**Kick-off: palletizing robot arm with suction gripper and stand**

Our customers build packing lines. At the end of each line they need a robot arm that takes cartons off a conveyor and stacks them on floor pallets. They buy it complete, bolt it down in their own cell and often fit a gripper of their own later. We expect to sell 200 a year.

What it must do:
- Carry 130 kg at the tool flange, gripper included. Our gripper must hold 80 kg of cartons from above.
- Set cartons down 2,500 mm out from the arm's vertical turning axis, with carton tops anywhere from 350 to 1,800 mm above the floor.
- Keep the load level at all times, also after an emergency stop.
- Make 360 cycles an hour over a 170° turn, two shifts a day. Total swing at least 300°.
- After an overrun at full speed, run again with nothing but a small, cheap part replaced.

What it must fit:
- The feet stand within 1,300 × 1,500 mm and are anchored to the floor.
- Arm, gripper and stand together weigh no more than 1,800 kg. A forklift with tines up to 120 × 50 mm must be able to lift the arm off its stand.
- Tool flange to ISO 9409-1-125-6-M10.
- Supply: 400 V three-phase, 9 kW, and 6 bar air. The control cabinet is a separate project.
- Dusty indoor halls, IP54.

Cost: we aim to sell at €29,000, which leaves about €18,000 for parts and labour.

We are a machine shop with an assembly hall. Tooling must pay for itself within two years' output, and each robot is put together by two fitters with one overhead crane.

The designer's answer:

## What the pallet asks of the arm

The gripper's lips hang 348 mm below the wrist pivot (222 to the flange, 126 of gripper), so the pivot must work between about 700 and 2,150 mm above the floor. I choose a 1,200 mm lower arm and a 1,350 mm upper arm. The shoulder stands 300 mm ahead of the turning axis, and the tool axis 240 mm ahead of the wrist.

- Carton top at 350 mm: lower arm 85° forward, upper arm 39° down, reach 2,790 mm.
- Carton top at 1,800 mm: lower arm 60° forward, upper arm 5° up, reach 2,920 mm.
- Greatest reach at any height: 3,030 mm.

The high corner sets the stand's height. With the base on the floor, the shoulder is 740 mm up and the reach at 1,800 mm falls to 2,410 mm. A 700 mm table cures that.

## Keeping weight off the shoulder

| Choice | Taken | Rejected, and why |
|---|---|---|
| Level load | Two levelling links and a triangle at the elbow | Driven wrist: another servo and reducer to pay for, and a brake fault tips the load |
| Upper arm's drive | At the shoulder, through a 520 mm crank and a drive link | At the elbow: 72 kg of motor and reducer add 72 × 9.81 × 1.2 = 850 N m to the shoulder |
| Balance | Spring balancer | None: 4,880 N m steady against 3,136 rated. Counterweight: 3,350 N m at 0.6 m needs 570 kg, which breaks the mass limit |
| Arm material | Cast aluminium | Iron at the same walls: the upper arm alone goes from about 55 to 145 kg, or 1,060 N m more |

The balancer pulls from the elbow axis to a pin 250 mm above the shoulder. Two nested springs, wire 19 and 15 mm, give 5.2 kN with the arm upright and 13.4 kN at full lean. The lever there is 248 mm, so they take about 3,350 N m.

## Four drives against their loads

| Axis | Needs | Has, rated / peak | Speed |
|---|---|---|---|
| J1, turning | 4,700 N m in ramps | 2,880 / 7,840 | 120°/s |
| J2, lower arm | 4,880 − 3,350 = 1,530 N m steady at full lean, about 1,900 at 60° | 3,136 / 7,840 | 110°/s |
| J3, upper arm | (130 + 26) × 9.81 × 1.35 = 2,070 N m, plus at most 370 for the arm's 55 kg at mid-length | 3,136 / 7,840 | 110°/s |
| J4, tool | about 10 kg m² × 52 rad/s² (300°/s in 0.1 s) = 520 N m in ramps | 310 / 930 | 300°/s |

J1's inertia at full reach is about 2,100 kg m². At 4,700 N m a ramp lasts 2.094 × 2,100 / 4,700 = 0.94 s and a 170° turn 2.35 s. Four ramps in a 10 s cycle average 4,700 × √(3.74/10) = 2,870 N m against 2,880 rated. That is too close to call on an estimated inertia, and has to be worked out again from weighed pieces. Two such turns would leave 5.3 s for lifting and gripping.

At the end of a ramp J1 alone would need 4,700 × 2.094 = 9.8 kW at the axis, more than the supply's 9 even before losses. The controller must therefore hold all four drives to a common limit of 9 kW from the supply. That setting is still to be made, in the cabinet's own project. Taking 70% of it as reaching J1, that is 6.3 kW: full torque up to 6,300 / 4,700 = 1.34 rad/s, in 0.60 s, then 2,100 × (2.094² − 1.34²) / 2 / 6,300 = 0.43 s more. The ramp up lasts 1.03 s in place of 0.94, so two turns still leave at least 5.1 s. Raising load and wrist by 1,450 mm takes 156 × 9.81 × 1.45 = 2.2 kJ, or 0.35 s at that power, before the arms' own share.

J2 and J3 use the same 5.5 kW servo and 171:1 cycloidal reducer, facing each other in the turret's cheeks. J1 uses that servo too, beside the axis, through a 29/113 gear pair and a hollow 35.6:1 reducer. The hollow centre is for the cables. The reducers' own bearings carry the arms.

## Pivots that stay tight

The load hangs 130 × 9.81 × 0.24 = 306 N m on the wrist. The front link's lever shrinks to 335 × sin 27° = 152 mm, so it sees 2.0 kN at rest. I design both links for 5 kN, to cover the wrist's own weight and braking.

All linkage pivots run on taper rollers. Overhung pins carry matched back-to-back pairs with a locknut. The elbow's bearings are set by a sleeve ground to the gap measured in its own hub. At the wrist the rollers push the fork's ears apart, so a web under the arm's nose ties them.

## When the controller fails to stop

Polyurethane buffers stop J2 and J3. On J1 a tongue of S355 meets a sleeved pin in the base. It takes the drive's peak, 7,840 / 0.272 = 29 kN, without yielding: 29,000 × 127 × 6 / (25 × 56²) = 282 MPa against 345. An overrun at full speed and reach brings 4.6 kJ, which bends it about 60 mm at 55 to 100 kN. That is up to 27 kN m, 3.5 times the drive's peak; most of it passes through the lower arm's hub and J2's reducer, whose type takes about 14 kN m of tilting for a moment. So the stop must give way below 14 / 0.272 = 51 kN, over a longer path, and the hub must be calculated for that. A drive that still pushes adds at least 29 kN × 0.06 m = 1.7 kJ and bends it further; whether it then still catches the pin is to be tested. Four bolts change it.

## Eleven lines through a turning waist

Cables and air tubes rise through a 72 mm guard tube in J1. Split frames grip the cables in the base and all lines on the turret, with 1.35 m free between: 165° / 1.35 = 122° a metre. In the base the air tubes only pass grommets, and need a clamp there. Six lines end at the turret's motors. The other five cross near the shoulder axis and run on inside the arms, with slack at elbow and nose; the two air tubes lie on top of the upper arm for most of its length. At the gripper a 0.93 m loop takes one turn of J4 either way.

## Holding cartons

Sixteen 95 mm cups at 0.6 bar below ambient hold 16 × 7,088 mm² × 0.06 N/mm² = 6.8 kN when all are covered. At the end of a J1 ramp at full reach the load sees 13.3 m/s² outward and 6.8 sideways, 14.9 together. 80 kg then needs 80 × (9.8 + 14.9 / 0.5) = 3.2 kN, taking friction as 0.5. That is a margin of 2.1, where porous board asks for 2, but it counts the whole lip. On the 87 mm inside it they hold 5.7 kN, a margin of 1.8, so the cups must grow or J1 turn slower with cartons on. With 76 mm cups, 16 × 4,536 mm² × 0.06 N/mm² = 4.35 kN, it would be 1.4, and a carton flung off at this speed can injure someone. The middle four cups cover the gripper's own screws, so they are screwed in after it is bolted on.

## What 200 a year pays for

I expect patterns for sand castings to pay back within two years' 400 robots, and permanent moulds for arms over a metre long not to; neither is costed yet. The rest is bar work, laser-cut sheet and stock sections. Sand casting asks for draft, 3 mm of stock on machined faces and open pockets.

| Pieces | Material | Process |
|---|---|---|
| Base, turret, motor adapter and flanges | Cast iron | Sand cast, milled |
| Crank, links, triangle, link bracket, rod eye | Ductile iron | Sand cast, milled |
| Lower arm, upper arm, wrist | Aluminium A356, T6 | Cored sand castings, milled |
| Pins, shafts, trunnion | 42CrMo4 | Turned; fork shafts and anchor pin ground |
| Pivot caps, J4 adapter | Aluminium 6061-T6 | Turned |
| Table, fork pockets | S235 | Laser, sawn, welded |
| Covers, harness bracket | S235, zinc plated | Laser; the bracket also bent |
| Suction bars | Aluminium 6063-T6 | Extruded |

Motors, reducers, bearings, seals, buffers, cups and ejector are bought.

## Building and servicing it

Weld the table, then machine its top. Set the turret and its reducer on the base. Lower in crank and lower arm, and push each shoulder reducer in from outside. The one crane holds the arm meanwhile, so the two fitters need a lift table for the 43 kg reducer; a trial build must show that they manage. Add drive link, upper arm, wrist and levelling links, then J4. The harness is drawn into the lower arm before the upper arm goes on, and into the upper arm before the wrist. The balancer is closed in a press and hung on last of the arm's pieces; a split spacer on its rod holds the springs. Close the box and fit the gripper as one unit, its middle four cups last. In the forks at the upper arm's tail and at the wrist, both bearings go on while both ears are open, so the pressing force stays in the shaft.

## Check against the brief

| Target | Verdict |
|---|---|
| 130 kg at the flange | Met on steady drive torque; strength to be tested |
| 80 kg of cartons | Not shown: 5.7 to 6.8 kN with all cups covered, against 3.2 × 2 = 6.4; larger cups or slower turns, then to be tested on real board |
| 2,500 mm out, tops 350 to 1,800 mm | Met: 2,790 mm low, 2,920 high |
| Load stays level | Met by the linkage, powered or not: its links match the arms, 1,200 and 1,350 mm |
| 360 cycles an hour | To be tested; J1 runs at its rating at full reach, and all drives share 9 kW. For two shifts a day, the life of reducers, bearings and balancer springs is still to be calculated |
| Swing 300° | Met: 330° |
| Overrun costs one small part | Missed on J2 and J3, whose buffers and pads hold too little, and on J1, whose stop is too stiff for J2's reducer; to be tested on all axes |
| Feet within 1,300 × 1,500 mm | Met: 1,176 × 1,356 |
| 1,800 kg | Met: budget 1,475 kg; summed piece by piece it may reach about 1,610 |
| Tines 120 × 50 mm | Fit met: tubes 128 × 68 inside; the lift itself to be tested |
| ISO 9409-1-125-6-M10 | Met: six M10 on a 125 mm circle, 80 mm pilot |
| 400 V, 9 kW, 6 bar | Air met: the ejector is a 6 bar type. Power open until the cabinet sets the drives' common limit, without which J1 alone would peak near 9.8 kW at its axis; to be tested |
| IP54 | To be tested |
| €29,000 | Not costed, nor the €18,000 for parts and labour: both due before release; served by the linkage in place of a fifth drive, three equal servos, and sand castings |

Open before release:
- The lower arm's hub is the tightest spot: an estimated ±50 MPa at J1's peak torque, against about 55 for the casting's fatigue limit. That is too thin for an estimate: strain is to be measured on the first arm, and the hub's wall thickened if it is higher.
- The J2 buffers hold about 1.1 kJ against an estimated 0.93 in the arm; the motor's rotor, 8 kg and 100 mm across, adds about 0.5 at 3,135 rpm, so they fall short. Both must be made to hold 1.5 kJ and the drive's push besides; the force on their seats and on the arm's lugs has to be worked out, and a full-speed overrun is to be tested.
- The J3 buffers are as high and as hard as J2's rear one but 76 mm long against 100, so they hold about 0.8 kJ. The load at the wrist brings 156 × 2.59² / 2 = 520 J and the rotor about 0.5 kJ, before the arm's own share, so these too must be made to hold the whole overrun and the drive's push. The pads that keep the two arms apart, 90 × 60 × 18 mm, have under half as much rubber and must hold the same.
- Motor flange, drive link, triangle and rod eye have heavy spots that may hold voids, so their first castings are to be radiographed.

The model below still has the weaker J2 and J3 buffers and pads, the stiff J1 stop, the 95 mm cups and no clamp on the air tubes in the base, and these hold up its release.

design.py (build123d, millimetres) builds the pieces and their assembly, and ends with product, the parts list, where each made piece names the folder of its shop programs. Its other words: bodies: what moves as one, the first standing still; joins: how the copies of a body hold; joints: a tree, each at 0 in the pose drawn; loops: pins that close a linkage; couples: gears, screws, belts and cables; springs: their two ends; cables: drawn only; order: each copy with the way it comes from, and how far; show: about six seconds of the product at work; stands: false if it is held, hung or bolted down; mounted: what a wall, door or bench holds; yearly: how many are made in a year; spec: the ratings, loads, sizes and flows of such a product; drives: what moves each axis; tools: tool points with their payload; unit: two parts of one bought reducer or screw; tolerances: datums, sizes and fits that matter, by piece. Part 1 of 5:

FILE: design.py
"""Four-axis palletizing robot, 130 kg, with spring balancer, suction gripper and table."""
import math
from collections import namedtuple
from functools import cache

from build123d import *


# ---------------------------------------------------------------- axes and pose
TABLE_H = 700
SHOULDER_X, SHOULDER_H = -300, 740
LOWER_L, UPPER_L, CRANK_L = 1200, 1350, 520
REAR_LEG, REAR_ANGLE = 500, 30  # legs of the elbow triangle
FRONT_LEG, FRONT_ANGLE = 335, 132
ANCHOR_H = 250  # the balancer's rod eye, above the shoulder
J4_X = -240
BASE_ANGLE, LOWER_ANGLE, UPPER_ANGLE, GRIPPER_ANGLE = -49, 78, 15, -52

# ---------------------------------------------------------------- shop sizes
DRAFT = 1.2  # degrees, sand castings
STOCK = 3  # on cast faces that are machined
LEAD = 0.8  # lead-in chamfers
PLAY = 0.04  # off the spigots
REGISTER = 0.16  # play of the large registers, which are milled
GRIP = 0.07  # on the crank pin, which is pressed in on the bench
CHILL_GRIP = 0.06  # t6, on the forks' shafts: they are chilled in liquid nitrogen and slid into the warmed bores
ANCHOR_GRIP = 0.04  # r6, on the anchor pin, which goes in likewise
CONE_GRIP = 0.02  # m5, under the cones of the forks
PITCH = {3: 0.5, 4: 0.7, 5: 0.8, 6: 1, 8: 1.25, 10: 1.5, 12: 1.75, 14: 2, 16: 2, 20: 2.5, 24: 3}
CLEAR = {3: 3.4, 4: 4.5, 5: 5.5, 6: 6.6, 8: 9, 10: 11, 12: 13.5, 14: 15.5, 16: 17.5, 20: 22}
HEAD = {3: 5.5, 4: 7, 5: 8.5, 6: 10, 8: 13, 10: 16, 12: 18, 14: 21, 16: 24, 20: 30}  # ISO 4762
SOCKET = {3: 2.5, 4: 3, 5: 4, 6: 5, 8: 6, 10: 8, 12: 10, 14: 12, 16: 14, 20: 17}
SINK = {5: 10, 6: 11, 8: 15, 10: 18, 12: 20, 14: 23, 16: 26}
# Diameter, shank and head. Each stands on the floor of one blind hole and ends PIN_ROOM short of the other's
DIAMOND_PINS, PIN_ROOM = {"Base pin": (16, 15, 15), "Bracket pin": (12, 20, 14), "Carrier pin": (10, 10, 10)}, 0.3
HUB = "hub"  # in an outline: the point is the centre of its radius, not a corner


def polar(r, angle, about=(0, 0)):
    return (about[0] + r * math.cos(math.radians(angle)), about[1] + r * math.sin(math.radians(angle)))


def circle_of(d, count, start=0, about=(0, 0)):
    return [polar(d / 2, start + 360 * k / count, about) for k in range(count)]


def grid(xs, ys):
    return [(x, y) for x in xs for y in ys]


def oblong(x0, x1, y0, y1, r):
    return [(x0, y0, r), (x1, y0, r), (x1, y1, r), (x0, y1, r)]


CENTRE = [(0, 0)]
SHOULDER = (SHOULDER_X, SHOULDER_H)
ANCHOR = (SHOULDER_X, SHOULDER_H + ANCHOR_H)
REAR_EYE, FRONT_EYE = polar(REAR_LEG, REAR_ANGLE), polar(FRONT_LEG, FRONT_ANGLE)

# ---------------------------------------------------------------- pivots on taper roller bearings
GAP = 4  # between two links at a pivot
# Bearings to ISO 355. width: over cone and cup; cup: of the cup alone; cage: the least bore beside the cup's thin face; fit: limits of its seat
Pivot = namedtuple("Pivot", "bore outer width cup cage fit spacer_d spacer_l seal_d seal_w eye cap_d cap_t screw screws apart", defaults=[0])
N7, S7_68, S7_100 = (-0.039, -0.009), (-0.078, -0.048), (-0.093, -0.058)  # N7 in iron and steel; S7 in aluminium, still tight when 40 K warmer
LINK = Pivot(30, 55, 17, 13, 52, N7, 38, 13, 52, 7, 50, 82, 8, 5, circle_of(67, 4, 45), 4)  # matched 32006 pair, back to back, overhung
MAIN = Pivot(50, 80, 20, 15.5, 77, N7, 58, 13, 72, 8, 62, 112, 19, 6, circle_of(96, 4, 0), 10)  # matched 32010 pair, back to back, overhung
FORK = Pivot(40, 68, 19, 14.5, 65, S7_68, 50, 15, 68, 8, 36, 94, 8, 5, circle_of(80, 4, 45))  # 32008 in each ear
ELBOW = Pivot(65, 100, 23, 17.5, 97, S7_100, 80, 13, 110, 10, 46, 184, 22, 10, circle_of(160, 8, 22.5), 104)  # 32013 pair, back to back in the upper arm
FORK_SHAFT_D, EAR_LIP, EAR_LIP_D = 42, 2, 62  # a fork's shaft in the inner member; the lip that its seals stop on
LOCKNUT = {30: (45, 7), 50: (70, 11)}  # DIN 981 KM6 and KM10: diameter, width
FINE = 1.5  # their pitch
TAB_WASHER = {30: (38, 49, 5), 50: (61, 74, 6)}  # DIN 5406 MB6 and MB10: ring, diameter over the tabs, width of a tab
WASHER_T, WASHER_TABS, TAB_WAY = 1.25, 13, 3  # TAB_WAY: depth of the pin's keyway for the inner tab
HOST_T = 40  # bosses that carry a link pin
SHIM_T = 0.5  # a pack of foils fits each cap to what it clamps; it is drawn as one sheet

# ---------------------------------------------------------------- mastering
# A gauge pin through two reamed holes sets each encoder: J1 at mid range, then the crank level, then the lower arm at MASTER_J2_ANGLE.
# J4 has a pin in the wrist's near wall and one in the tool flange's rim, which a gauge block brings in line
MASTER_D, MASTER_DEPTH, MASTER_J1, MASTER_J3 = 8, 9, [(242, 0)], [(150, -125)]
MASTER_J2_R, MASTER_J2_ANGLE, MASTER_J2_LEAD = 188, 120, 20

# ---------------------------------------------------------------- motors and reducers, catalogue sizes
Servo = namedtuple("Servo", "flange flange_t body length cap_d cap_l pilot screw screws shaft shaft_l rotor_d key draw eyebolts", defaults=[()])
BIG = Servo(180, 20, 172, 288, 98, 70, 114.3, 12, circle_of(200, 4, 45), 42, 113, 100, (12, 8, 56), 12, (108, 160))
SMALL = Servo(100, 12, 96, 165, 80, 42, 95, 8, circle_of(115, 4, 45), 19, 45, 52, (6, 6, 25), 6)
# J1, RV-320C: heights above the table
J1_SEAT, J1_FLANGE, J1_NECK, J1_TOP = 100, 146, 188, 222
J1_CASE_D, J1_PILOT, J1_CARRIER_D, J1_INPUT_D, J1_GEAR_SEAT = 440, 380, 320, 130, 100
J1_CASE_SCREWS, J1_CARRIER_SCREWS = circle_of(412, 16, 11.25), circle_of(260, 12, 15)
MODULE, GEAR_TEETH, PINION_TEETH, BACKLASH = 3, 113, 29, 0.15
GEAR_H, GEAR_W, GEAR_SCREWS = 282, 25, circle_of(128, 6)
PINION_L, PINION_W, PINION_HUB, PINION_SINK = 140, 29, 64, 34
J1_MOTOR = polar(MODULE * (GEAR_TEETH + PINION_TEETH) / 2, 49)  # x, and toward the near side
J1_RATIO, SHOULDER_RATIO, J4_RATIO = 35.61, 171, 81
GUARD_D, GUARD_BORE, GUARD_L, GUARD_SCREWS = 80, 72, 286, circle_of(108, 4, 45)
J1_DRAIN = [(-92, 0)]  # old grease leaves through the carrier and the base's deck
# Two split entry frames, one in the base and one on the turret, grip the harness. Between them it rises along J1 and comes down again in a
# free loop: 1.35 m take the twist, 120 degrees a metre (165 if the 1 m above the base's deck took it all)
FRAME_X, LOOP_H = -140, 645
FRAME_SIZE, FRAME_T, FRAME_WINDOW, FRAME_SCREWS = (58, 147), 17, (48, 112), grid((-16, 16), (-65, 65))  # screws as a size 24B housing
# A line's place in a frame, the same in the guard tube, and across the arms; slot and lane count toward the near side
Line = namedtuple("Line", "d row slot tube lane", defaults=[0])
HARNESS = {"J1 motor": Line(14, -10, 21, (-6, 7)), "J1 encoder": Line(7, -10, 0, (-18, 1)),
           "J2 motor": Line(14, 10, 42, (7, 17)), "J2 encoder": Line(7, -10, 42, (-8, 19)),
           "J3 motor": Line(14, 10, -42, (6, -18)), "J3 encoder": Line(7, -10, -42, (-8, -19)),
           "J4 motor": Line(10, 10, -21, (5, -4), -12), "J4 encoder": Line(7, -6, -25, (-6, -10), -23),
           "gripper": Line(6, -14, -17, (-15, -8), -2), "air 0": Line(10, 10, 0, (17, -5), 9), "air 1": Line(10, 10, 21, (17, 6), 21)}
BLOCK_SIZE, BLOCK_LINE, BLOCK_SCREWS, BLOCK_GRIP = (52, 62, 34), 22, [(-19, 0), (19, 0)], 10  # split clamp blocks in the arms
CLIP_T, CLIP_TAB, TUBE_CLIP, CABLE_CLIP = 2, 10, 20, 17  # DIN 3016 clips: band, bore to screw, and two bores
# J2 and J3, RV-320E: from the cheek's outer face
RV_D, RV_PILOT, RV_CARRIER_D, RV_FLANGE_T, RV_OUTPUT, RV_INPUT_D = 325, 284, 245, 25, -80, 60
RV_CASE_SCREWS, RV_CARRIER_SCREWS = circle_of(304, 16), circle_of(200, 12, 15)
FLANGE_D, FLANGE_T, MOTOR_SEAT = 345, 55, 65
# J4, RV-40E: the wrist's seat from the wrist pivot, the output from the reducer's own seat
WRIST_SEAT, J4_ADAPTER_T, J4_SPIGOT, J4_SPIGOT_L = -112, 24, 145, 6
J4_D, J4_PILOT, J4_CARRIER_D, J4_FLANGE_T, J4_OUTPUT, J4_INPUT_D = 190, 160, 120, 20, -52, 30
J4_SCREWS, J4_CARRIER_SCREWS = circle_of(175, 12, 15), circle_of(56, 6)
J4_PIN_ANGLE = 30  # between two of the carrier's screws
J4_CARRIER_PIN, J4_BORE, J4_BORE_GROOVE = [polar(47, J4_PIN_ANGLE)], 32, J4_OUTPUT + 6
TOOL_D, TOOL_T, TOOL_PILOT, TOOL_CIRCLE, TOOL_FIRST = 160, 34, 80, 125, 30  # ISO 9409-1-125-6-M10
TOOL_SCREWS, TOOL_PIN = circle_of(TOOL_CIRCLE, 6, TOOL_FIRST), [(TOOL_CIRCLE / 2, 0)]


# ---------------------------------------------------------------- sketches and cast forms
def arcs(corners):
    """An anticlockwise outline as its arcs: centre, radius (negative where hollow), heading in, angle turned."""
    nodes = [(Vector(c[0], c[1]), c[2] if HUB in c else 0) for c in corners]
    headings = [math.atan2((b - a).Y, (b - a).X) - math.asin((rb - ra) / (b - a).length)
                for (a, ra), (b, rb) in zip(nodes, nodes[1:] + nodes[:1])]
    found = []
    for k, ((point, hub), corner) in enumerate(zip(nodes, corners)):
        heading, turn, r = headings[k - 1], (headings[k] - headings[k - 1]) % math.tau, corner[2]
        if not hub:
            turn, r = (turn, r) if turn < math.pi else (turn - math.tau, -r)
            point += Vector(-math.sin(heading + turn / 2), math.cos(heading + turn / 2)) * (r / math.cos(turn / 2))
        found.append((point, r, heading, turn))
    return found


def outline(corners, z=0, inset=0):
    """The sketch of an outline with rounded corners, at height z."""
    runs = [[c + Vector((r - inset) * math.sin(a + t * f), -(r - inset) * math.cos(a + t * f), z) for f in (0, 0.5, 1)]
            for c, r, a, t in arcs(corners)]
    edges = []
    for run, following in zip(runs, runs[1:] + runs[:1]):
        edges += [Edge.make_three_point_arc(*run), Edge.make_line(run[2], following[0])]
    return Face(Wire(edges))


def slab(corners, z0, z1, edge=0, parting=0, draft=DRAFT):
    """An outline drawn from z0 to z1 with draft away from the parting, its far edges rounded."""
    levels = [z0, parting, z1] if z0 < parting < z1 else [z0, z1]
    with BuildPart() as form:
        loft([outline(corners, z, abs(z - parting) * math.tan(math.radians(draft))) for z in levels], ruled=True)
        if edge:
            ends = form.faces().filter_by(Plane.XY).sort_by(Axis.Z)
            fillet([e for face, z in ((ends[0], z0), (ends[-1], z1)) if z != parting for e in face.edges()], edge)
    return form.part


def pocket(corners, floor, mouth, edge=4):
    return slab(corners, min(floor, mouth), max(floor, mouth), edge, mouth, 4)


def turned(profile):
    """A profile of (radius, z) revolved about Z."""
    with BuildPart() as form:
        with BuildSketch(Plane.XZ):
            with BuildLine():
                Polyline(*profile, close=True)
            make_face()
        revolve(axis=Axis.Z)
    return form.part


def ring(bore, d, z0, z1):
    return turned([(bore / 2, z0), (d / 2, z0), (d / 2, z1), (bore / 2, z1)])


def boss(at, d, z0, z1, parting=0, draft=2):
    """A round cast boss, d across at the parting."""
    levels = [z0, parting, z1] if z0 < parting < z1 else [z0, z1]
    flank = [(d / 2 - abs(z - parting) * math.tan(math.radians(draft)), z) for z in levels]
    return turned([(0, z0), *flank, (0, z1)]).moved(Pos(*at))


def stepped(outside, inside=(), lead=0.5):
    """A turned profile from steps of (diameter, from, to) in rising z; every outer corner has a lead-in."""
    def side(steps, out):
        points = []
        for k, (d, z0, z1) in enumerate(steps):
            r = d / 2
            proud = [d and (not 0 <= n < len(steps) or out * (d - steps[n][0]) > 2 * lead) for n in (k - 1, k + 1)]
            points += [(r - out * lead, z0), (r, z0 + lead)] if proud[0] else [(r, z0)]
            points += [(r, z1 - lead), (r - out * lead, z1)] if proud[1] else [(r, z1)]
        return points
    return side(outside, 1) + (side(inside, -1)[::-1] if inside else [(0, outside[-1][2]), (0, outside[0][1])])


# ---------------------------------------------------------------- machined features
# way: where the tool comes from; level: the face's place on that axis; points: the other two coordinates, in order
Cut = namedtuple("Cut", "kind way level points size depth", defaults=[9])
PORT_THREAD = 1.5  # a grease port is tapped so many diameters deep, and drilled on
WAYS = {"+X": (1, 0, 0), "-X": (-1, 0, 0), "+Y": (0, 1, 0), "-Y": (0, -1, 0), "+Z": (0, 0, 1), "-Z": (0, 0, -1)}


def places(way, level, points):
    """A place at each point of a face, with z out of the face."""
    k = "XYZ".index(way[1])
    return [Plane((*p[:k], level, *p[k:]), WAYS["+Y" if k == 0 else "+X"], WAYS[way]).location for p in points]


def sunk(way, level, points, screw, depth, sink):
    return [Cut("drill", way, level, points, CLEAR[screw], depth), Cut("sink", way, level, points, SINK[screw], sink)]


def cutter(cut):
    """What one feature takes away, below z = 0 (a face: above it)."""
    if cut.kind == "flat":
        return Solid.make_box(*cut.size, cut.depth, Plane((-cut.size[0] / 2, -cut.size[1] / 2, 0)))
    if cut.kind == "step":  # a flat that runs out from a shoulder: length, width, and the way that the shoulder faces
        long, wide, facing = cut.size
        return Solid.make_box(long, wide, cut.depth, Plane((0, -wide / 2, 0))).rotate(Axis.Z, facing)
    if cut.kind == "spigot":
        return ring(*cut.size, 0, cut.depth)
    if cut.kind == "slot":
        with BuildSketch() as slot:
            SlotOverall(max(cut.size), min(cut.size), rotation=90 * (cut.size[0] < cut.size[1]))
        return Solid.extrude(slot.face(), (0, 0, -cut.depth))
    r, end = cut.size / 2, -cut.depth
    if cut.kind == "spot":
        return Solid.make_cylinder(r, cut.depth)
    if cut.kind == "seat":
        return turned([(0, 0), (r + LEAD, 0), (r, -LEAD), (r, end), (0, end)])
    if cut.kind == "port":
        core, end = r - PITCH[cut.size] / 2, -PORT_THREAD * cut.size
        return turned([(0, 0), (r, 0), (r, end), (core, end), (core, -cut.depth), (0, -cut.depth - 0.6 * core)])
    if cut.kind in ("tap", "pin"):
        core, floor = (r - PITCH[cut.size] / 2, end - 2 * PITCH[cut.size]) if cut.kind == "tap" else (r - 0.1, end - 1)
        return turned([(0, 0), (r, 0), (r, end), (core, end), (core, floor), (0, floor - core * math.tan(math.radians(20)))])
    return turned([(0, 0), (r, 0), (r, end), (0, end)])


def machine(cuts):
    """Takes the faces, seats and holes off the part that is being built."""
    for cut in cuts:
        tool = cutter(cut)
        add([tool.moved(place) for place in places(cut.way, cut.level, cut.points)], mode=Mode.SUBTRACT)


def both_faces(at, d, z0, z1):
    return [Cut("spot", "-Z", z0, at, d), Cut("spot", "+Z", z1, at, d)]


def through(at, d, z0, z1):
    """A seat right through, with a lead-in at both ends."""
    return [Cut("seat", way, z, at, d, (z1 - z0) / 2 + 1) for way, z in (("-Z", z0), ("+Z", z1))]


def around(at, points):
    return [(at[0] + x, at[1] + y) for x, y in points]


def head_hole(pin):
    d, _, head = DIAMOND_PINS[pin]
    return d, head + PIN_ROOM


def cup_seat(p):
    """The middle of the seat's limits."""
    return round(p.outer + sum(p.fit) / 2, 2)


def cup_inset(p):
    """A cup's thin face lies so far behind the back of its cone; the cage turns there."""
    return p.width - p.cup


def eye_cuts(p, at, way, middle=0):
    """An overhung pivot's eye: the cups' seat, room for the cage and the cap's threads from one side, the seal's seat from the other."""
    out, back = WAYS[way][2], "+Z" if way == "-Z" else "-Z"
    mouth, deep = middle + out * p.eye / 2, p.eye + GAP - p.spacer_l - cup_inset(p)
    relief = [Cut("bore", way, mouth - out * deep, [at], p.cage, cup_inset(p) + 0.5)] * (p.cage > p.seal_d)
    return [*both_faces([at], p.cap_d + 16, middle - p.eye / 2, middle + p.eye / 2),
            Cut("seat", way, mouth, [at], cup_seat(p), deep), *relief, Cut("seat", back, mouth - out * p.eye, [at], p.seal_d, p.eye - deep + 1),
            Cut("tap", way, mouth, around(at, p.screws), p.screw, 2 * p.screw + 2)]


def ear_cuts(p, at, half, lip=0):
    """A fork's two ears round an inner member of that half width: one seat in line, down to a lip or right through, and each cap's threads."""
    out = half + GAP + p.eye
    cuts = both_faces([at], p.cap_d + 16, -out, out)
    for way, s in (("-Z", -1), ("+Z", 1)):
        cuts += [Cut("seat", way, s * out, [at], *((cup_seat(p), p.eye - lip) if lip else (p.outer, p.eye + 1))),
                 Cut("tap", way, s * out, around(at, p.screws), p.screw, 2 * p.screw + 2)]
        if lip:
            cuts.append(Cut("bore", way, s * (half + GAP + lip), [at], EAR_LIP_D, lip + 1))
    return cuts


def block_cuts(way, x, seat, skin):
    """The sunk screws of a clamp block that stands on a seat inside an arm."""
    wall = abs(skin - seat)
    return sunk(way, skin, around((x, 0), BLOCK_SCREWS), 6, wall + 1, wall - BLOCK_GRIP)


def pad(place, long, wide, thick):
    """A flat seat that a core leaves standing, its face on the place."""
    return place * Solid.make_box(long, wide, thick, Plane((-long / 2, -wide / 2, -thick)))


def carrier_cuts(way):
    """The register and threads for a shoulder reducer's carrier."""
    out, face = WAYS[way][2], CHEEK_OUT + RV_OUTPUT
    return [Cut("flat", way, out * (face + 5), CENTRE, (290, 290)), Cut("seat", way, out * (face + 5), CENTRE, RV_CARRIER_D + REGISTER, 5),
            Cut("tap", way, out * face, RV_CARRIER_SCREWS, 16, 30)]


# ---------------------------------------------------------------- base: x toward its connector box, z up from the table
FOOT_T, DRUM_D, DRUM_H, DUCT_H, DECK_UNDER = 20, 484, 140, 134, 76
BOX_FRONT, BOX_FACE, BOX_HALF, BOX_H, SIDE_FACE = 396, 490, 258, 152, 288
BASE_BOLTS = [polar(310, way * a) for a in (29, 50, 130, 151) for way in (1, -1)]
COVER_MID, END_MID, PORT_MID = (0, 77), (443, 77), (0, 52)
COVER_SIZE, END_SIZE, PORT_SIZE, COVER_T = (496, 130), (76, 124), (164, 60), 4
COVER_SCREWS, END_SCREWS, PORT_SCREWS = grid((-232, -116, 0, 116, 232), (-57, 57)), grid((-30, 30), (-55, 55)), grid((-74, 74), (-20, 20))
J1_STOP, STOP_PIN_D, STOP_PIN_SEAT, STOP_SLEEVE_D, STOP_SLEEVE_H = [(-272, 0)], 60, 95, 80, 30
STOP_POST = [(*J1_STOP[0], 76, HUB), (-190, -105, 10), (-190, 105, 10)]
DOWEL_ANGLE, DOWEL_BOSS_H, MASTER_BOSS_H = -39.5, 32, DRUM_H + 2
BASE_DOWELS = circle_of(590, 2, DOWEL_ANGLE)  # a round dowel, then a diamond pin
DUCT_WALL, DUCT_FRAME = 360, (0, 66)  # the wall that shuts the connector box and carries an entry frame
COVER_EARTH = [(-232, 0)]
BASE_CUTS = [
    Cut("flat", "-Z", 0, [(75, 0)], (860, 610)), Cut("spot", "-Z", DECK_UNDER, CENTRE, 310),
    Cut("drill", "-Z", DECK_UNDER, J1_CARRIER_SCREWS, CLEAR[16], 34), Cut("tap", "-Z", DECK_UNDER, GUARD_SCREWS, 6, 13),
    Cut("drill", "-Z", 0, BASE_BOLTS, CLEAR[20], 25),
    Cut("spot", "+Z", J1_SEAT + 5, CENTRE, 366), Cut("seat", "+Z", J1_SEAT + 5, CENTRE, J1_CARRIER_D + REGISTER, 5),
    Cut("seat", "+Z", J1_SEAT, CENTRE, GUARD_D, 25), Cut("spot", "+Z", FOOT_T, BASE_BOLTS, 42),
    Cut("spot", "+Z", DRUM_H, J1_STOP, STOP_SLEEVE_D + 6), Cut("seat", "+Z", DRUM_H, J1_STOP, STOP_PIN_D, STOP_PIN_SEAT),
    Cut("tap", "+Z", DRUM_H - STOP_PIN_SEAT, J1_STOP, 10, 20), Cut("port", "-Z", DECK_UNDER, J1_DRAIN, 10, 25),
    Cut("ream", "-Z", 0, BASE_DOWELS[:1], 16, DOWEL_BOSS_H + 6), Cut("ream", "-Z", 0, BASE_DOWELS[1:], *head_hole("Base pin")),
    Cut("ream", "+Z", MASTER_BOSS_H, MASTER_J1, MASTER_D, MASTER_DEPTH),
    Cut("tap", "+X", DUCT_WALL, around(DUCT_FRAME, [p[::-1] for p in FRAME_SCREWS]), 5, 10),
    Cut("flat", "+X", BOX_FACE, [COVER_MID], (540, 170)), Cut("tap", "+X", BOX_FACE, around(COVER_MID, COVER_SCREWS), 5, 11),
    Cut("tap", "+X", BOX_FACE, around(COVER_MID, COVER_EARTH), 6, 10),
    *[cut for way, y in (("-Y", -BOX_HALF), ("+Y", BOX_HALF)) for cut in (
        Cut("flat", way, y, [END_MID], (130, 170)), Cut("tap", way, y, around(END_MID, END_SCREWS), 5, 11))],
    Cut("flat", "-Y", -SIDE_FACE, [(0, 72)], (210, 160)), Cut("tap", "-Y", -SIDE_FACE, around(PORT_MID, PORT_SCREWS), 5, 11)]


@cache
def base_form():
    low = -STOCK
    foot = [(-305, -275, 70), (290, -275, 60), (350, -235, 40), (440, -235, 8), (440, 235, 8), (350, 235, 40), (290, 275, 60), (-305, 275, 70)]
    with BuildPart() as form:
        add(slab(foot, low, FOOT_T + 2, 4, low))
        add(boss((0, 0), DRUM_D, low, DRUM_H, low))
        add(slab(oblong(-98, 98, -SIDE_FACE - 5, SIDE_FACE + 5, 14), low, DRUM_H + 4, 5, low))  # side blocks
        add(slab(STOP_POST, low, DRUM_H + 3, 4, low))
        add(boss(MASTER_J1[0], 40, low, MASTER_BOSS_H, low))
        add([boss(at, 38, low, DOWEL_BOSS_H, low) for at in BASE_DOWELS])
        add(slab(oblong(180, 430, -108, 108, 12), low, DUCT_H, 6, low))  # cable duct
        add(slab(oblong(BOX_FRONT - 4, BOX_FACE + 5, -BOX_HALF - 5, BOX_HALF + 5, 12), low, BOX_H, 5, low))
        add(turned([(0, J1_SEAT + 8), (176, J1_SEAT + 8), (182, J1_SEAT + 2), (219, J1_SEAT + 2), (224, J1_SEAT + 7), (226, 150), (0, 150)]), mode=Mode.SUBTRACT)
        add(slab(oblong(-250, -185, -70, 70, 12), low, DRUM_H - 11, 3, low))  # the stop post reaches in under the reducer's flange
    return form.part


@cache
def base_room():
    low = -STOCK
    with BuildPart() as room:
        add(turned([(0, low), (222, low), (219, DECK_UNDER - 6), (211, DECK_UNDER + 2), (156, DECK_UNDER + 2), (151, DECK_UNDER - STOCK), (0, DECK_UNDER - STOCK)]))
        add(slab(oblong(170, 440, -90, 90, 12), low, DECK_UNDER + 1, 6, low))
        add(slab(oblong(250, 440, -89, 89, 12), low, DRUM_H - 22, 6, low))
        add(slab(oblong(BOX_FRONT + 10, BOX_FACE - 17, -BOX_HALF + 17, BOX_HALF - 17, 12), low, BOX_H - 14, 6, low))
        for y0, y1 in ((-SIDE_FACE + 17, -170), (170, SIDE_FACE - 17)):
            add(slab(oblong(-80, 80, y0, y1, 12), low, DECK_UNDER + 1, 6, low))
        for y0, y1 in ((-SIDE_FACE + 16, -238), (238, SIDE_FACE - 16)):
            add(slab(oblong(-81, 81, y0, y1, 12), low, DRUM_H - 12, 6, low))
        add(pad(places("+X", DUCT_WALL, [DUCT_FRAME])[0], 200, 160, 18), mode=Mode.SUBTRACT)
        for way, level, mid, size in (("+X", BOX_FACE, COVER_MID, (440, 94)), ("+X", DUCT_WALL, DUCT_FRAME, FRAME_WINDOW[::-1]), ("+Y", BOX_HALF, END_MID, (44, 90)),
                                      ("-Y", -BOX_HALF, END_MID, (44, 90)), ("-Y", -SIDE_FACE, PORT_MID, (128, 36))):
            with BuildSketch(Plane(places(way, level, [mid])[0])):
                RectangleRounded(*size, 10)
            extrude(amount=30, both=True)
    return room.part


def make_base():
    with BuildPart() as base:
        add(base_form())
        add(base_room(), mode=Mode.SUBTRACT)
        machine(BASE_CUTS)
    return base.part


# ---------------------------------------------------------------- turret: seen from the side, y up from the table, z toward the near side
CHEEK_IN, CHEEK_OUT, FLOOR_UNDER, FLOOR_TOP, TURRET_HALF, NECK_R = 192, 235, 314, 354, 265, 228
ANCHOR_FACE, ANCHOR_BACK, ANCHOR_D, BRACKET_FACE, ADAPTER_SEAT, ADAPTER_H, SEAL_FACE, SEAL_FACE_D = 273, 222, 40, 273, 346, 82, 350, 124
CHEEK = [(-290, 318, 8), (-8, 318, 8), (0, 778, 14), (-116, 778, 12), (*SHOULDER, 180, HUB), (-404, 578, 30)]
CHEEK_WINDOW = oblong(-198, -150, 376, 476, 14)  # a power plug passes it
# A wall ties the cheeks, so that both take J1's torque
CROSS_WALL = [(SHOULDER_X + x, y, 5) for x, y in ((0, FLOOR_UNDER), (32, FLOOR_UNDER), (32, 560), (0, 579))]
ANCHOR_LUG = [(-380, 880, 16), (-220, 880, 16), (-246, 935, 40), (*ANCHOR, 52, HUB), (-354, 935, 40)]
# J1's stop dog is a tongue of soft steel, screwed to a pad on the turret. It bears the drive's peak torque (29 kN) unharmed; on an overrun
# at full speed and reach (4.6 kJ) it bends by 60 mm, at 55 to 100 kN, and is then replaced
DOG_SEAT, DOG_T, DOG_UNDER, DOG_NECK, DOG_TOP, DOG_HALF, DOG_ROOT, DOG_TIP = 255, 25, 148, 286, 350, 164, 56, 24
DOG_SCREWS = grid([(DOG_NECK + DOG_TOP) / 2], (-130, -70, 70, 130))
FORK_BOLTS = [(-76, 287), (156, 287)]
BRACKET_SCREWS, BRACKET_DOWELS = grid((212, 266), (-110, -10)), grid([239], (-122, 2))  # from the shoulder
ADAPTER_SCREWS, ADAPTER_SPIGOT, ADAPTER_BORE = circle_of(150, 4), 112, 98
Buffer = namedtuple("Buffer", "at facing z long high turn", defaults=[0])  # its seat and the way that this faces; turn: 0 lies along z
BUFFER_W, BUFFER_BASE, CRANK_MID = 50, 4, -111
REAR_BUFFER, FRONT_BUFFER = Buffer((-49, 746), 90, 132, 100, 60), Buffer((-408, 522), 138, 110, 150, 35)
CRANK_BUFFERS = [Buffer((SHOULDER_X, 550), 180, -122, 76, 60), Buffer((-63, 441), 69, CRANK_MID, 76, 60, 90)]
BUFFERS = [REAR_BUFFER, FRONT_BUFFER, *CRANK_BUFFERS]
# The front buffer's ledge is the nose of a strut that stands on cheek, cross wall and floor
LEDGE, LEDGE_END = [(0, -45, 8), (0, 30, 4), (-20, 30, 6), (-32, -16, 12), (-205, 58, 2), (-100, -64, 4)], 30
# A haunch inside the near cheek leads the ring round the reducer into strut and cross wall, so that the cheek does not bend at their edges
HAUNCH = [(-383, 547, 2), (SHOULDER_X, 500, 2), (*SHOULDER, 172, HUB), (-397, 583, 30)]
HAUNCH_SECTION, HAUNCH_BORE = [(530, 200, 1), (537, 138, 6), (548, 138, 10), (566, 160, 50), (650, 200, 1)], RV_PILOT + 10  # y and z
SHELF_X = (-104, -14)
SHELF = [(0, 78, 3), (0, CHEEK_IN, 9), (16, CHEEK_IN, 1), (16, 200, 1), (-110, 200, 1), (-110, CHEEK_IN, 1), (-80, CHEEK_IN, 10), (-40, 78, 10)]  # under the rear buffer: y from its seat, and z
BUTTRESS = [(-280, 340, 2), (-170, 340, 2), (-246, 540, 12), (-280, 560, 2)]  # a rib behind the crank's buffer on the cross wall
STAND_X, STAND_SEAT, STAND_SCREWS = -46, 358, grid((-20, 20), [116])  # of the harness bracket
J1_PORTS = [Cut("port", "+Y", ADAPTER_SEAT, [(50, -140)], 10, 30)]  # grease in
TURRET_CUTS = [
    Cut("spot", "+Y", ADAPTER_SEAT, J1_PORTS[0].points, 32), *J1_PORTS,
    Cut("spot", "-Y", J1_NECK, CENTRE, 462), Cut("seat", "-Y", J1_NECK, CENTRE, J1_PILOT + REGISTER, 38),
    Cut("tap", "-Y", J1_NECK, J1_CASE_SCREWS, 12, 26),
    Cut("spot", "+Y", SEAL_FACE, CENTRE, SEAL_FACE_D), Cut("seat", "+Y", SEAL_FACE, CENTRE, 100, 12),
    Cut("drill", "+Y", REAR_BUFFER.at[1], around((STAND_X, 0), STAND_SCREWS), 14, 64),  # tap, gauge and driver pass the shelf here
    Cut("tap", "+Y", STAND_SEAT, around((STAND_X, 0), STAND_SCREWS), 8, 17),
    Cut("spot", "+Y", ADAPTER_SEAT, [J1_MOTOR], 182), Cut("seat", "+Y", ADAPTER_SEAT, [J1_MOTOR], ADAPTER_SPIGOT, 32),
    Cut("tap", "+Y", ADAPTER_SEAT, around(J1_MOTOR, ADAPTER_SCREWS), 10, 21),
    *[cut for way, s in (("+Z", 1), ("-Z", -1)) for cut in (
        Cut("spot", way, s * CHEEK_OUT, [SHOULDER], FLANGE_D + 9), Cut("seat", way, s * CHEEK_OUT, [SHOULDER], RV_PILOT + REGISTER, 45),
        Cut("tap", way, s * CHEEK_OUT, around(SHOULDER, RV_CASE_SCREWS), 12, 26),
        Cut("flat", way, s * TURRET_HALF, [(0, 305)], (620, 112)), Cut("tap", way, s * TURRET_HALF, FORK_BOLTS, 20, 29))],
    Cut("spot", "+Z", ANCHOR_FACE, [ANCHOR], 98), Cut("seat", "+Z", ANCHOR_FACE, [ANCHOR], ANCHOR_D, ANCHOR_FACE - ANCHOR_BACK + 2),
    Cut("tap", "+Z", CHEEK_OUT + STOCK, [(-90, 718), (-51, 747)], 12, 22),  # for the transport lock
    Cut("flat", "-Z", -BRACKET_FACE, around(SHOULDER, [(239, -60)]), (112, 170)),
    Cut("tap", "-Z", -BRACKET_FACE, around(SHOULDER, BRACKET_SCREWS), 16, 30), Cut("ream", "-Z", -BRACKET_FACE, around(SHOULDER, BRACKET_DOWELS), 12, 20),
    Cut("flat", "+X", DOG_SEAT, [(DOG_SCREWS[0][0], 0)], (84, 2 * DOG_HALF + 16)), Cut("tap", "+X", DOG_SEAT, DOG_SCREWS, 20, 34),
    Cut("ream", "+Y", FLOOR_TOP, MASTER_J1, MASTER_D, FLOOR_TOP - DOG_NECK + 4), Cut("ream", "-Z", -CHEEK_OUT - STOCK, around(SHOULDER, MASTER_J3), MASTER_D, 50)]


def buffer_place(b):
    return Plane((*b.at, b.z), (0, 0, 1), (*polar(1, b.facing), 0)).location * Rot(0, 0, b.turn)


def buffer_screws(b):
    return grid((18 - b.long / 2, b.long / 2 - 18), [0])


BUFFER_HOLES, BUFFER_THREAD = [buffer_place(b) * Pos(*p) for b in BUFFERS for p in buffer_screws(b)], Cut("tap", "+Z", 0, CENTRE, 8, 14)


@cache
def turret_form():
    wide, cheek = TURRET_HALF + STOCK, CHEEK_OUT + STOCK
    with BuildPart() as form:
        with BuildSketch(Plane.XZ.offset(-FLOOR_UNDER - 12)):  # neck round the reducer and gears
            Circle(NECK_R)
        extrude(amount=160)
        add(slab(oblong(-300, 300, J1_NECK - 5.8, 400, 10), -wide, wide, draft=1.05), mode=Mode.INTERSECT)
        add(slab([(-296, FLOOR_UNDER - 4, 14), (DOG_SEAT - 2, FLOOR_UNDER - 4, 11), (DOG_SEAT - 2, FLOOR_TOP, 11), (-306, FLOOR_TOP, 14)], -wide, wide, 4))
        add(slab(CHEEK, -cheek, cheek, 2.5))
        add(slab(ANCHOR_LUG, 0, cheek - 4, 5))
        add(boss(ANCHOR, 108, 0, ANCHOR_FACE + STOCK))
        add(slab(oblong(66, 214, 240, 330, 30), 0, 232, 20))  # round the pinion
        for x, y in FORK_BOLTS:
            add(slab(oblong(x - 26, x + 26, y - 26, 335, 20), -wide, wide))
        add(slab(oblong(190, DOG_SEAT + 5.5, DOG_NECK - 2, DOG_TOP + 2, 6), -DOG_HALF, DOG_HALF))  # pad of the stop dog
        add(slab(oblong(SHOULDER_X + 180, SHOULDER_X + 296, SHOULDER_H - 145, SHOULDER_H + 25, 20), -BRACKET_FACE - STOCK, 0))
        add(slab(oblong(-450, -340, 450, 580, 10), 0, CHEEK_IN))  # the core leaves the front buffer's ledge of this
        for s in (1, -1):
            add(slab(CHEEK_WINDOW, *sorted((s * (CHEEK_IN - 1), s * (cheek + 1))), parting=s * (cheek + 1)), mode=Mode.SUBTRACT)
    return form.part


def turret_haunch():
    with BuildPart() as haunch:
        extrude(outline(HAUNCH), CHEEK_OUT, dir=(0, 0, 1))
        extrude(Plane.YZ.offset(SHOULDER_X) * outline(HAUNCH_SECTION), RV_D, both=True, mode=Mode.INTERSECT)
        with Locations(SHOULDER):
            Hole(HAUNCH_BORE / 2)
    return haunch.part


@cache
def turret_room():
    with BuildPart() as room:
        add(slab(oblong(-540, 30, FLOOR_TOP - 1, 1090, 20), -CHEEK_IN, CHEEK_IN, 10))  # between the cheeks
        add(boss(ANCHOR, 66, CHEEK_IN - 10, ANCHOR_BACK, CHEEK_IN - 10, 6))
        add(pocket(oblong(SHOULDER_X + 184, SHOULDER_X + 280, SHOULDER_H - 140, SHOULDER_H + 18, 20), -CHEEK_IN - 33, -CHEEK_IN + 2))
        extrude(Pos(SHELF_X[0], REAR_BUFFER.at[1]) * (Plane.YZ * outline(SHELF)), SHELF_X[1] - SHELF_X[0], dir=(1, 0, 0), mode=Mode.SUBTRACT)
        extrude(Pos(*FRONT_BUFFER.at) * Rot(0, 0, FRONT_BUFFER.facing) * outline(LEDGE, LEDGE_END), CHEEK_IN, dir=(0, 0, 1), mode=Mode.SUBTRACT)
        extrude(outline(BUTTRESS, CRANK_MID), 13, both=True, mode=Mode.SUBTRACT)
        add(pad(places("+Y", STAND_SEAT, [(STAND_X, 110)])[0], 80, 52, 10), mode=Mode.SUBTRACT)
        extrude(outline(CROSS_WALL), CHEEK_OUT, both=True, mode=Mode.SUBTRACT)
        add(turret_haunch(), mode=Mode.SUBTRACT)
        add(pad(buffer_place(CRANK_BUFFERS[1]), 84, 60, 130), mode=Mode.SUBTRACT)  # post of the crank's lower buffer
        with Locations(Rot(-90, 0, 0)):  # gear room
            add(turned([(0, 170), (186, 170), (186, FLOOR_UNDER - 2), (178, FLOOR_UNDER + 6), (44, FLOOR_UNDER + 6), (44, 370), (0, 370)]))
        with Locations(places("+Y", 0, [J1_MOTOR])):
            add(turned([(0, 256), (52, 256), (58, 262), (58, FLOOR_UNDER + 2), (52, FLOOR_UNDER + 8), (52, 370), (0, 370)]))
    return room.part


def make_turret():
    with BuildPart() as turret:
        add(turret_form())
        add(turret_room(), mode=Mode.SUBTRACT)
        machine(TURRET_CUTS)
        with Locations(BUFFER_HOLES):
            add(cutter(BUFFER_THREAD), mode=Mode.SUBTRACT)
    return turret.part


# J1 motor adapter: y up from its seat on the turret. Both its faces lie above the grease and take flange sealant
ADAPTER_FOOT = 12
ADAPTER_CUTS = [
    Cut("flat", "+Y", ADAPTER_H, CENTRE, (200, 200)), Cut("seat", "+Y", ADAPTER_H, CENTRE, BIG.pilot, 6),
    Cut("tap", "+Y", ADAPTER_H, BIG.screws, 12, 28), *sunk("+Y", ADAPTER_H, ADAPTER_SCREWS, 10, ADAPTER_H + 9, ADAPTER_H - ADAPTER_FOOT),
    Cut("flat", "-Y", -5, CENTRE, (200, 200)), Cut("spigot", "-Y", 0, CENTRE, (ADAPTER_SPIGOT - REGISTER, 198), 6)]


@cache
def motor_adapter_form():
    with BuildPart() as form:
        with Locations(Rot(-90, 0, 0)):
            add(turned([(0, -10), (86, -10), (86, 13), (67, 15), (62, 20), (62, 47), (65, 53), (72, 56), (135, 66), (135, 90), (0, 90)]))
        add(slab(oblong(-150, 150, -9, ADAPTER_H + 4.5, 10), -140, 140), mode=Mode.INTERSECT)
        add(slab(oblong(-93, 93, -40, 120, 20), -91, 91, 12), mode=Mode.INTERSECT)
    return form.part


@cache
def motor_adapter_room():
    return Solid.make_cylinder(ADAPTER_BORE / 2, ADAPTER_H + 100, Plane((0, -50, 0), z_dir=(0, 1, 0)))


def make_motor_adapter():
    with BuildPart() as adapter:
        add(motor_adapter_form())
        add(motor_adapter_room(), mode=Mode.SUBTRACT)
        machine(ADAPTER_CUTS)
    return adapter.part


# Shoulder motor flange: z out from the cheek
FLANGE_SINK = 13
FLANGE_PORTS = [Cut("port", "+Z", FLANGE_T, [polar(131, 101.25), polar(131, 303.75)], 10, 22)]  # grease in and out
FLANGE_CUTS = [
    Cut("flat", "+Z", MOTOR_SEAT, CENTRE, (250, 250)), Cut("seat", "+Z", MOTOR_SEAT, CENTRE, BIG.pilot, 6),
    Cut("seat", "+Z", MOTOR_SEAT - 6, CENTRE, 80, 15), Cut("tap", "+Z", MOTOR_SEAT, BIG.screws, 12, 19),
    *sunk("+Z", FLANGE_T, RV_CASE_SCREWS, 12, 36, FLANGE_SINK),
    Cut("flat", "-Z", 1, CENTRE, (360, 360)), Cut("bore", "-Z", 1, CENTRE, RV_D + 2, RV_FLANGE_T - 1),
    Cut("seat", "-Z", RV_FLANGE_T, CENTRE, RV_PILOT, 12), *FLANGE_PORTS]


@cache
def motor_flange_form():
    r = FLANGE_D / 2
    return turned([(0, -2), (r + 1, -2), (r, FLANGE_T - 4), (r - 4, FLANGE_T), (124, FLANGE_T), (118, MOTOR_SEAT + STOCK), (0, MOTOR_SEAT + STOCK)])


@cache
def motor_flange_room():
    ledge = RV_FLANGE_T - STOCK
    return turned([(0, -30), (159, -30), (161, -2), (160, 19), (157, ledge), (139, ledge), (138, 34), (130, 38), (35, 38), (32, 100), (0, 100)])


def make_motor_flange():
    with BuildPart() as flange:
        add(motor_flange_form())
        add(motor_flange_room(), mode=Mode.SUBTRACT)
        machine(FLANGE_CUTS)
    return flange.part


# Rear link bracket: from the shoulder axis, z from its middle
BRACKET = [(184, -140, 16), (330, -140, 40), (464, 70, 60), (*REAR_EYE, 44, HUB), (350, 170, 20), (130, 170, 12), (184, 70, 80)]
BRACKET_POCKETS = [[(198, 45, 8), (283, 45, 8), (283, 157, 8), (160, 157, 8)], [(297, 45, 8), (385, 45, 8), (340, 157, 8), (297, 157, 8)],
                   [(402, 42, 8), (450, 80, 12), (456, 192, 12), (392, 202, 12), (357, 156, 8)], [(312, -118, 8), (402, 28, 8), (312, 28, 8)]]
BRACKET_CUTS = [
    Cut("flat", "+Z", HOST_T / 2, [(239, -60)], (112, 170)), *both_faces([REAR_EYE], 90, -HOST_T / 2, HOST_T / 2),
    *through([REAR_EYE], LINK.bore, -HOST_T / 2, HOST_T / 2), Cut("drill", "+Z", HOST_T / 2, BRACKET_SCREWS, CLEAR[16], HOST_T),
    Cut("pin", "+Z", HOST_T / 2, BRACKET_DOWELS[:1], 12, HOST_T - 2), Cut("pin", "+Z", HOST_T / 2, BRACKET_DOWELS[1:], *head_hole("Bracket pin")),
    Cut("spot", "-Z", -15, BRACKET_SCREWS, 32)]


@cache
def link_bracket_form():
    high = HOST_T / 2 + STOCK
    with BuildPart() as form:
        add(slab(BRACKET, -17, 17, 4))
        add(slab(oblong(190, 290, -134, 16, 14), 0, high))
        add(boss(REAR_EYE, 76, -high, high))
        for corners in BRACKET_POCKETS:
            add(pocket(corners, 1, 18), mode=Mode.SUBTRACT)
    return form.part


def make_link_bracket():
    with BuildPart() as bracket:
        add(link_bracket_form())
        machine(BRACKET_CUTS)
    return bracket.part


# ---------------------------------------------------------------- lower arm: x from the shoulder to the elbow, z toward the near side
ELBOW_HALF, TAIL_HALF, NOSE_HALF = 86, 37, 64  # half widths of the three forks' inner members
LOWER_NEAR, LOWER_FAR, LOWER_WALL, CROTCH = 130, 80, 18, 1020
# The hub carries J1's reversing torque: its wall is thicker than the arm's, and its boss and the cable way's near corners are well rounded
LOWER_HUB_WALL, LOWER_BOSS_ROOT, LOWER_WAY_CORNER = 28, 20, 40
LOWER_WAY = [(0, 40, 44), (-150, 190, 44), (-290, -40, 44), (-70, -250, 44), (30, -40, 44)]
LOWER_SIDE = [(0, 0, 150, HUB), (300, -102, 300), (LOWER_L, 0, 106, HUB), (330, 106, 300)]
STOP_FACES = [((208, -135), -136), ((137, 194), 136)]  # middle of each stop block's face, and the way it faces
STOP_SIZE, STOP_T, STOP_SEAT, STOP_SCREWS = (74, 76), 52, 133, [(-20, 12), (-52, 18), (-50, -14)]
# A buffer meets the block and the lug under it. Each block stands against a milled heel, so that its screws carry no shear
LUG_BACK, LUG_WALL, HEEL_H = -110, 30, 16
PAD_SEATS = [("+Y", 122, 962), ("-Y", -107, 915)]  # buffer pads that the upper arm meets
EAR_RIBS, EAR_RIB_W, EAR_RIB_TOP = [(-68, 1110), (0, 1094), (68, 1110)], 24, 175  # y, and x of the end: they stiffen the ear next to the balancer

PAD_SIZE, PAD_SCREWS = (90, 60, 18), [(-28, 0), (28, 0)]
LOWER_BLOCKS = [(370, 85, 107), (850, 85, 107)]  # x, y of the seat, y of the skin


def stop_place(at, facing):
    return Pos(*at, STOP_SEAT) * Rot(0, 0, facing)


def stop_points(points):
    return [tuple((stop_place(*face) * Pos(*p)).position)[:2] for face in STOP_FACES for p in points]


LOWER_CUTS = [
    *ear_cuts(ELBOW, (LOWER_L, 0), ELBOW_HALF), *carrier_cuts("+Z"),
    *[Cut("step", "+Z", STOP_SEAT, [at], (STOP_SIZE[0] + 4, STOP_SIZE[1] + 16, facing), HEEL_H + 2)
      for at, (_, facing) in zip(stop_points([(-STOP_SIZE[0], 0)]), STOP_FACES)],
    Cut("tap", "+Z", STOP_SEAT, stop_points(STOP_SCREWS), 10, 23),
    *[cut for way, y, x in PAD_SEATS for cut in (Cut("flat", way, y, [(x, 0)], (110, 84)), Cut("tap", way, y, around((x, 0), PAD_SCREWS), 8, 15))],
    *[cut for block in LOWER_BLOCKS for cut in block_cuts("+Y", *block)],
    Cut("ream", "-Z", -LOWER_FAR, [polar(MASTER_J2_R, MASTER_J2_LEAD)], MASTER_D, MASTER_DEPTH)]


def plan(corners):
    """An outline seen from above, (x, z), drawn through a link's whole depth."""
    return Solid.extrude(Plane.XZ.offset(-400) * outline(corners), (0, -800, 0))


def flank_edges(form):
    """The edges round a link's two flanks."""
    flanks = [f for f in form.faces() if abs(f.normal_at().Z) > 0.8]
    edges = [e for f in flanks for e in f.edges()]
    return [e for e in edges if sum(e.is_same(other) for other in edges) == 1]


def lower_plan(wall):
    near, far = LOWER_NEAR - wall, LOWER_FAR - wall
    return plan([(-300, -far, 5), (300, -far, 500), (860, -near, 500), (1500, -near, 5), (1500, near, 5), (-300, near, 5)])


@cache
def lower_arm_form():
    ear = ELBOW_HALF + GAP + ELBOW.eye + STOCK
    with BuildPart() as form:
        add(slab(LOWER_SIDE, -140, 140))
        add(lower_plan(0), mode=Mode.INTERSECT)
        fillet(flank_edges(form), 22)
        add(boss((0, 0), 280, 0, CHEEK_OUT + RV_OUTPUT + 5 + STOCK))
        fillet(form.edges(Select.NEW), LOWER_BOSS_ROOT)
        add(boss((LOWER_L, 0), 202, -ear, ear))
        root = LOWER_NEAR - 8
        ramp = plan([(780, 100, 5), (LOWER_L, 100, 5), (LOWER_L, EAR_RIB_TOP, 5), (1000, EAR_RIB_TOP, 100)])
        add([slab(oblong(830, end, y - EAR_RIB_W / 2, y + EAR_RIB_W / 2, 9), root, EAR_RIB_TOP + 5, parting=root) & ramp for y, end in EAR_RIBS])
        for (at, facing), root in zip(STOP_FACES, ((-100, 41), (-41, 150))):  # stop lugs
            with Locations(Pos(*at) * Rot(0, 0, facing)):
                add(slab(oblong(LUG_BACK, 0, *root, 12), 0, LOWER_NEAR - 3, 5))
                add(slab(oblong(LUG_BACK + 12, -2, -38, 38, 10), 0, STOP_SEAT + STOCK))
                add(slab(oblong(LUG_BACK + 2, 2 * STOCK - STOP_SIZE[0], -40, 40, 10), 0, STOP_SEAT + HEEL_H))
        for way, y, x in PAD_SEATS:
            add(slab(oblong(x - 50, x + 50, *sorted((0, y + math.copysign(STOCK, y))), 8), -36, 36))
    return form.part


@cache
def lower_arm_room():
    w = LOWER_WALL
    with BuildPart() as room:
        add(slab([(0, 0, 150 - LOWER_HUB_WALL, HUB), (300, w - 102, 300), (CROTCH - w, w - 105, 30), (CROTCH - w, 106 - w, 30), (330, 106 - w, 300)], -140, 140))
        add(lower_plan(w), mode=Mode.INTERSECT)
        fillet(flank_edges(room), 12)
        add(boss((0, 0), 232, 100, LOWER_NEAR - w + 3, 100, 10))
        for (at, facing), root in zip(STOP_FACES, ((-90, 22), (-22, 140))):
            with Locations(Pos(*at) * Rot(0, 0, facing)):
                add(slab(oblong(LUG_BACK + 4, 0, -34, 34, 10), LOWER_NEAR - 31, LOWER_NEAR, 4, LOWER_NEAR), mode=Mode.SUBTRACT)
                add(slab(oblong(LUG_BACK + w, -LUG_WALL, *root, 16), w, LOWER_NEAR - 32, 8, 50))
        add([pad(places("-Y", seat, [(x, 0)])[0], BLOCK_SIZE[0] + 8, BLOCK_SIZE[1] + 8, 12) for x, seat, _ in LOWER_BLOCKS], mode=Mode.SUBTRACT)
        add(slab(oblong(CROTCH, 1400, -150, 150, 20), -ELBOW_HALF - GAP, ELBOW_HALF + GAP, 6))  # the fork
        add(slab(oblong(940, 1080, -62, 62, 24), -50, 50, 20))  # cable way through the crotch
        add([slab(LOWER_WAY, -44, 0, 20), slab(LOWER_WAY, 0, 70, LOWER_WAY_CORNER)])  # cable way into the hub
    return room.part


def make_lower_arm():
    with BuildPart() as arm:
        add(lower_arm_form())
        add(lower_arm_room(), mode=Mode.SUBTRACT)
        machine(LOWER_CUTS)
    return arm.part


# ---------------------------------------------------------------- upper arm: x from the elbow to the tail, z toward the near side
UPPER_WALL = 14
UPPER_SIDE = [(-UPPER_L, 0, 66, HUB), (-600, 0, 2000), (-150, 52, 130), (0, 0, 108, HUB), (165, 50, 130), (CRANK_L, 0, 66, HUB), (200, 260, 260), (-190, 262, 900)]
UPPER_ROOM = [(-UPPER_L, 0, 52, HUB), (-600, 14, 2000), (-142, 67, 144), (0, 0, 94, HUB), (158, 67, 144), (385, -4, 16), (385, 136, 16), (196, 246, 246), (-189, 248, 886)]
UPPER_WIDTHS = [(-1500, 60), (-1270, 60), (-560, 82), (225, 82), (400, 73), (700, 73)]  # x, half width
UPPER_SLOTS = [(-880, -24), (-523, 8)]  # oval openings in the underside
SLOT_SIZE, ENTRY_SIZE = (196, 66), (84, 62)
AIR_PAD, AIR_GLANDS, AIR_ENTRY, TAB_PAD, TAB_X = 262, grid([-10], (14, 44)), -1020, 106, -1200
TAB_SCREWS = [(-35, 0), (35, 0)]
UPPER_BLOCKS, UPPER_DRAIN = [(-264, 57, 35), (-1200, -35, -56)], [(-1286, 0)]  # blocks: x, y of the seat, y of the skin
HUB_TUBE, HUB_BOSS, HUB_WAY = 116, 140, 42  # round the elbow's bearings, and half the width of the cable way between them
HUB_NIPPLE = Plane((*polar(HUB_TUBE / 2 + 4, -50), -34), (0, 0, 1), (*polar(1, -50), 0)).location
HUB_BORE, HUB_PORT = 88, Cut("port", "+Z", 0, CENTRE, 6, 20)
UPPER_CUTS = [
    *ear_cuts(FORK, (CRANK_L, 0), TAIL_HALF, EAR_LIP),
    *both_faces(CENTRE, 160, -ELBOW_HALF, ELBOW_HALF), *both_faces([(-UPPER_L, 0)], 116, -NOSE_HALF, NOSE_HALF),
    *[cut for way, s in (("-Z", -1), ("+Z", 1)) for cut in (
        Cut("seat", way, s * ELBOW_HALF, CENTRE, ELBOW.seal_d, ELBOW.seal_w),
        Cut("seat", way, s * (ELBOW_HALF - ELBOW.seal_w), CENTRE, cup_seat(ELBOW), ELBOW_HALF - ELBOW.seal_w - ELBOW.apart / 2),
        Cut("bore", way, s * ELBOW.apart / 2, CENTRE, HUB_BORE, ELBOW.apart / 2 + 1))],
    *through([(-UPPER_L, 0)], FORK_SHAFT_D, -NOSE_HALF, NOSE_HALF),
    *[cut for block in UPPER_BLOCKS for cut in block_cuts("-Y", *block)], Cut("sink", "-Y", -62, UPPER_DRAIN, SINK[6], 18),
    Cut("flat", "+Y", AIR_PAD, [(-10, 25)], (70, 90)), Cut("tap", "+Y", AIR_PAD, AIR_GLANDS, 16, 22),
    Cut("flat", "+Y", TAB_PAD, [(TAB_X, 0)], (124, 80)), Cut("tap", "+Y", TAB_PAD, around((TAB_X, 0), TAB_SCREWS), 6, 12)]


def upper_plan(wall):
    side = [(x, half - wall, 5 if k in (0, 5) else 200) for k, (x, half) in enumerate(UPPER_WIDTHS)]
    return plan([(x, -half, r) for x, half, r in side] + side[::-1])


@cache
def upper_arm_form():
    with BuildPart() as form:
        add(slab(UPPER_SIDE, -90, 90))
        add(upper_plan(0), mode=Mode.INTERSECT)
        fillet(flank_edges(form), 12)
        for x, d, half in ((0, 150, ELBOW_HALF), (-UPPER_L, 104, NOSE_HALF), (CRANK_L, 106, TAIL_HALF + GAP + FORK.eye)):
            add(boss((x, 0), d, -half - STOCK, half + STOCK))
        add(slab(oblong(-38, 18, 200, AIR_PAD + 4, 6), -8, 64))
        add(slab(oblong(TAB_X - 56, TAB_X + 56, 40, TAB_PAD + STOCK, 6), -34, 30))
    return form.part


@cache
def upper_arm_room():
    (long, wide), half = SLOT_SIZE, TAIL_HALF + GAP
    with BuildPart() as room:
        add(slab(UPPER_ROOM, -90, 90))
        add(upper_plan(UPPER_WALL), mode=Mode.INTERSECT)
        fillet(flank_edges(room), 8)
        add(slab([(-70, 10, 24), (-190, -70, 24), (0, -190, 24), (170, -80, 24), (70, -10, 24)], -HUB_WAY, HUB_WAY, 16))  # cable way at the elbow
        add(slab(oblong(-UPPER_L - 110, -UPPER_L + 75, -16, 130, 12), -36, 36, 8))  # cable way out of the nose
        add([boss((x, 0), d, -90, 90, draft=-2) for x, d in ((0, HUB_TUBE), (-UPPER_L, 70))], mode=Mode.SUBTRACT)  # tubes round the shafts
        add([ring(0, HUB_BOSS, z0, z1) for z0, z1 in ((-90, -HUB_WAY), (HUB_WAY, 90))], mode=Mode.SUBTRACT)
        add(pad(HUB_NIPPLE * Pos(-3, 0), 18, 14, 10), mode=Mode.SUBTRACT)
        add([pad(places("+Y", seat, [(x, 0)])[0], BLOCK_SIZE[0] + 8, BLOCK_SIZE[1] + 8, 12) for x, seat, _ in UPPER_BLOCKS], mode=Mode.SUBTRACT)
        add(slab(oblong(404, 660, -120, 190, 20), -half, half, 6))  # the tail's fork
        add(slab(oblong(340, 440, 26, 100, 16), -28, 28, 12))
        for x, y in UPPER_SLOTS:
            with BuildSketch(Plane.XZ.offset(-y - 40)):
                with Locations((x, 0)):
                    SlotOverall(long, wide)
            extrude(amount=110)
        with BuildSketch(Plane.XZ.offset(-190)):  # the air tubes go in on top
            with Locations((AIR_ENTRY, 0)):
                SlotOverall(*ENTRY_SIZE)
        extrude(amount=110)
    return room.part


def make_upper_arm():
    with BuildPart() as arm:
        add(upper_arm_form())
        add(upper_arm_room(), mode=Mode.SUBTRACT)
        machine(UPPER_CUTS)
        add(HUB_NIPPLE * cutter(HUB_PORT), mode=Mode.SUBTRACT)
    return arm.part


# ---------------------------------------------------------------- crank, links and triangle
CRANK_SIDE = [(0, 0, 142, HUB), (400, -165, 160), (CRANK_L, 0, 64, HUB), (420, -52, 50), (230, -15, 150)]  # bowed under the line of its pivots
CRANK_HALF, CRANK_BACK = 22, -136
CRANK_STOP, CRANK_LUG_Z = 106, (-159, -85)  # the lug is drawn as it stands on its buffer at that angle
CRANK_LUG = [(-CRANK_BUFFERS[0].high, -217, 6), (-CRANK_BUFFERS[0].high, -90, 8), (-125, -25, 8), (-132, -175, 20)]
CRANK_FACE = -MAIN.eye / 2 - GAP
CRANK_CUTS = [*carrier_cuts("-Z"), *both_faces([(CRANK_L, 0)], 126, CRANK_BACK, CRANK_FACE),
              *through([(CRANK_L, 0)], MAIN.bore, CRANK_BACK, CRANK_FACE), Cut("ream", "-Z", CRANK_MID - CRANK_HALF, MASTER_J3, MASTER_D, MASTER_DEPTH),
              Cut("ream", "-Z", CRANK_LUG_Z[0], [polar(MASTER_J2_R, MASTER_J2_ANGLE + MASTER_J2_LEAD)], MASTER_D, CRANK_LUG_Z[1] - CRANK_LUG_Z[0] + 2)]
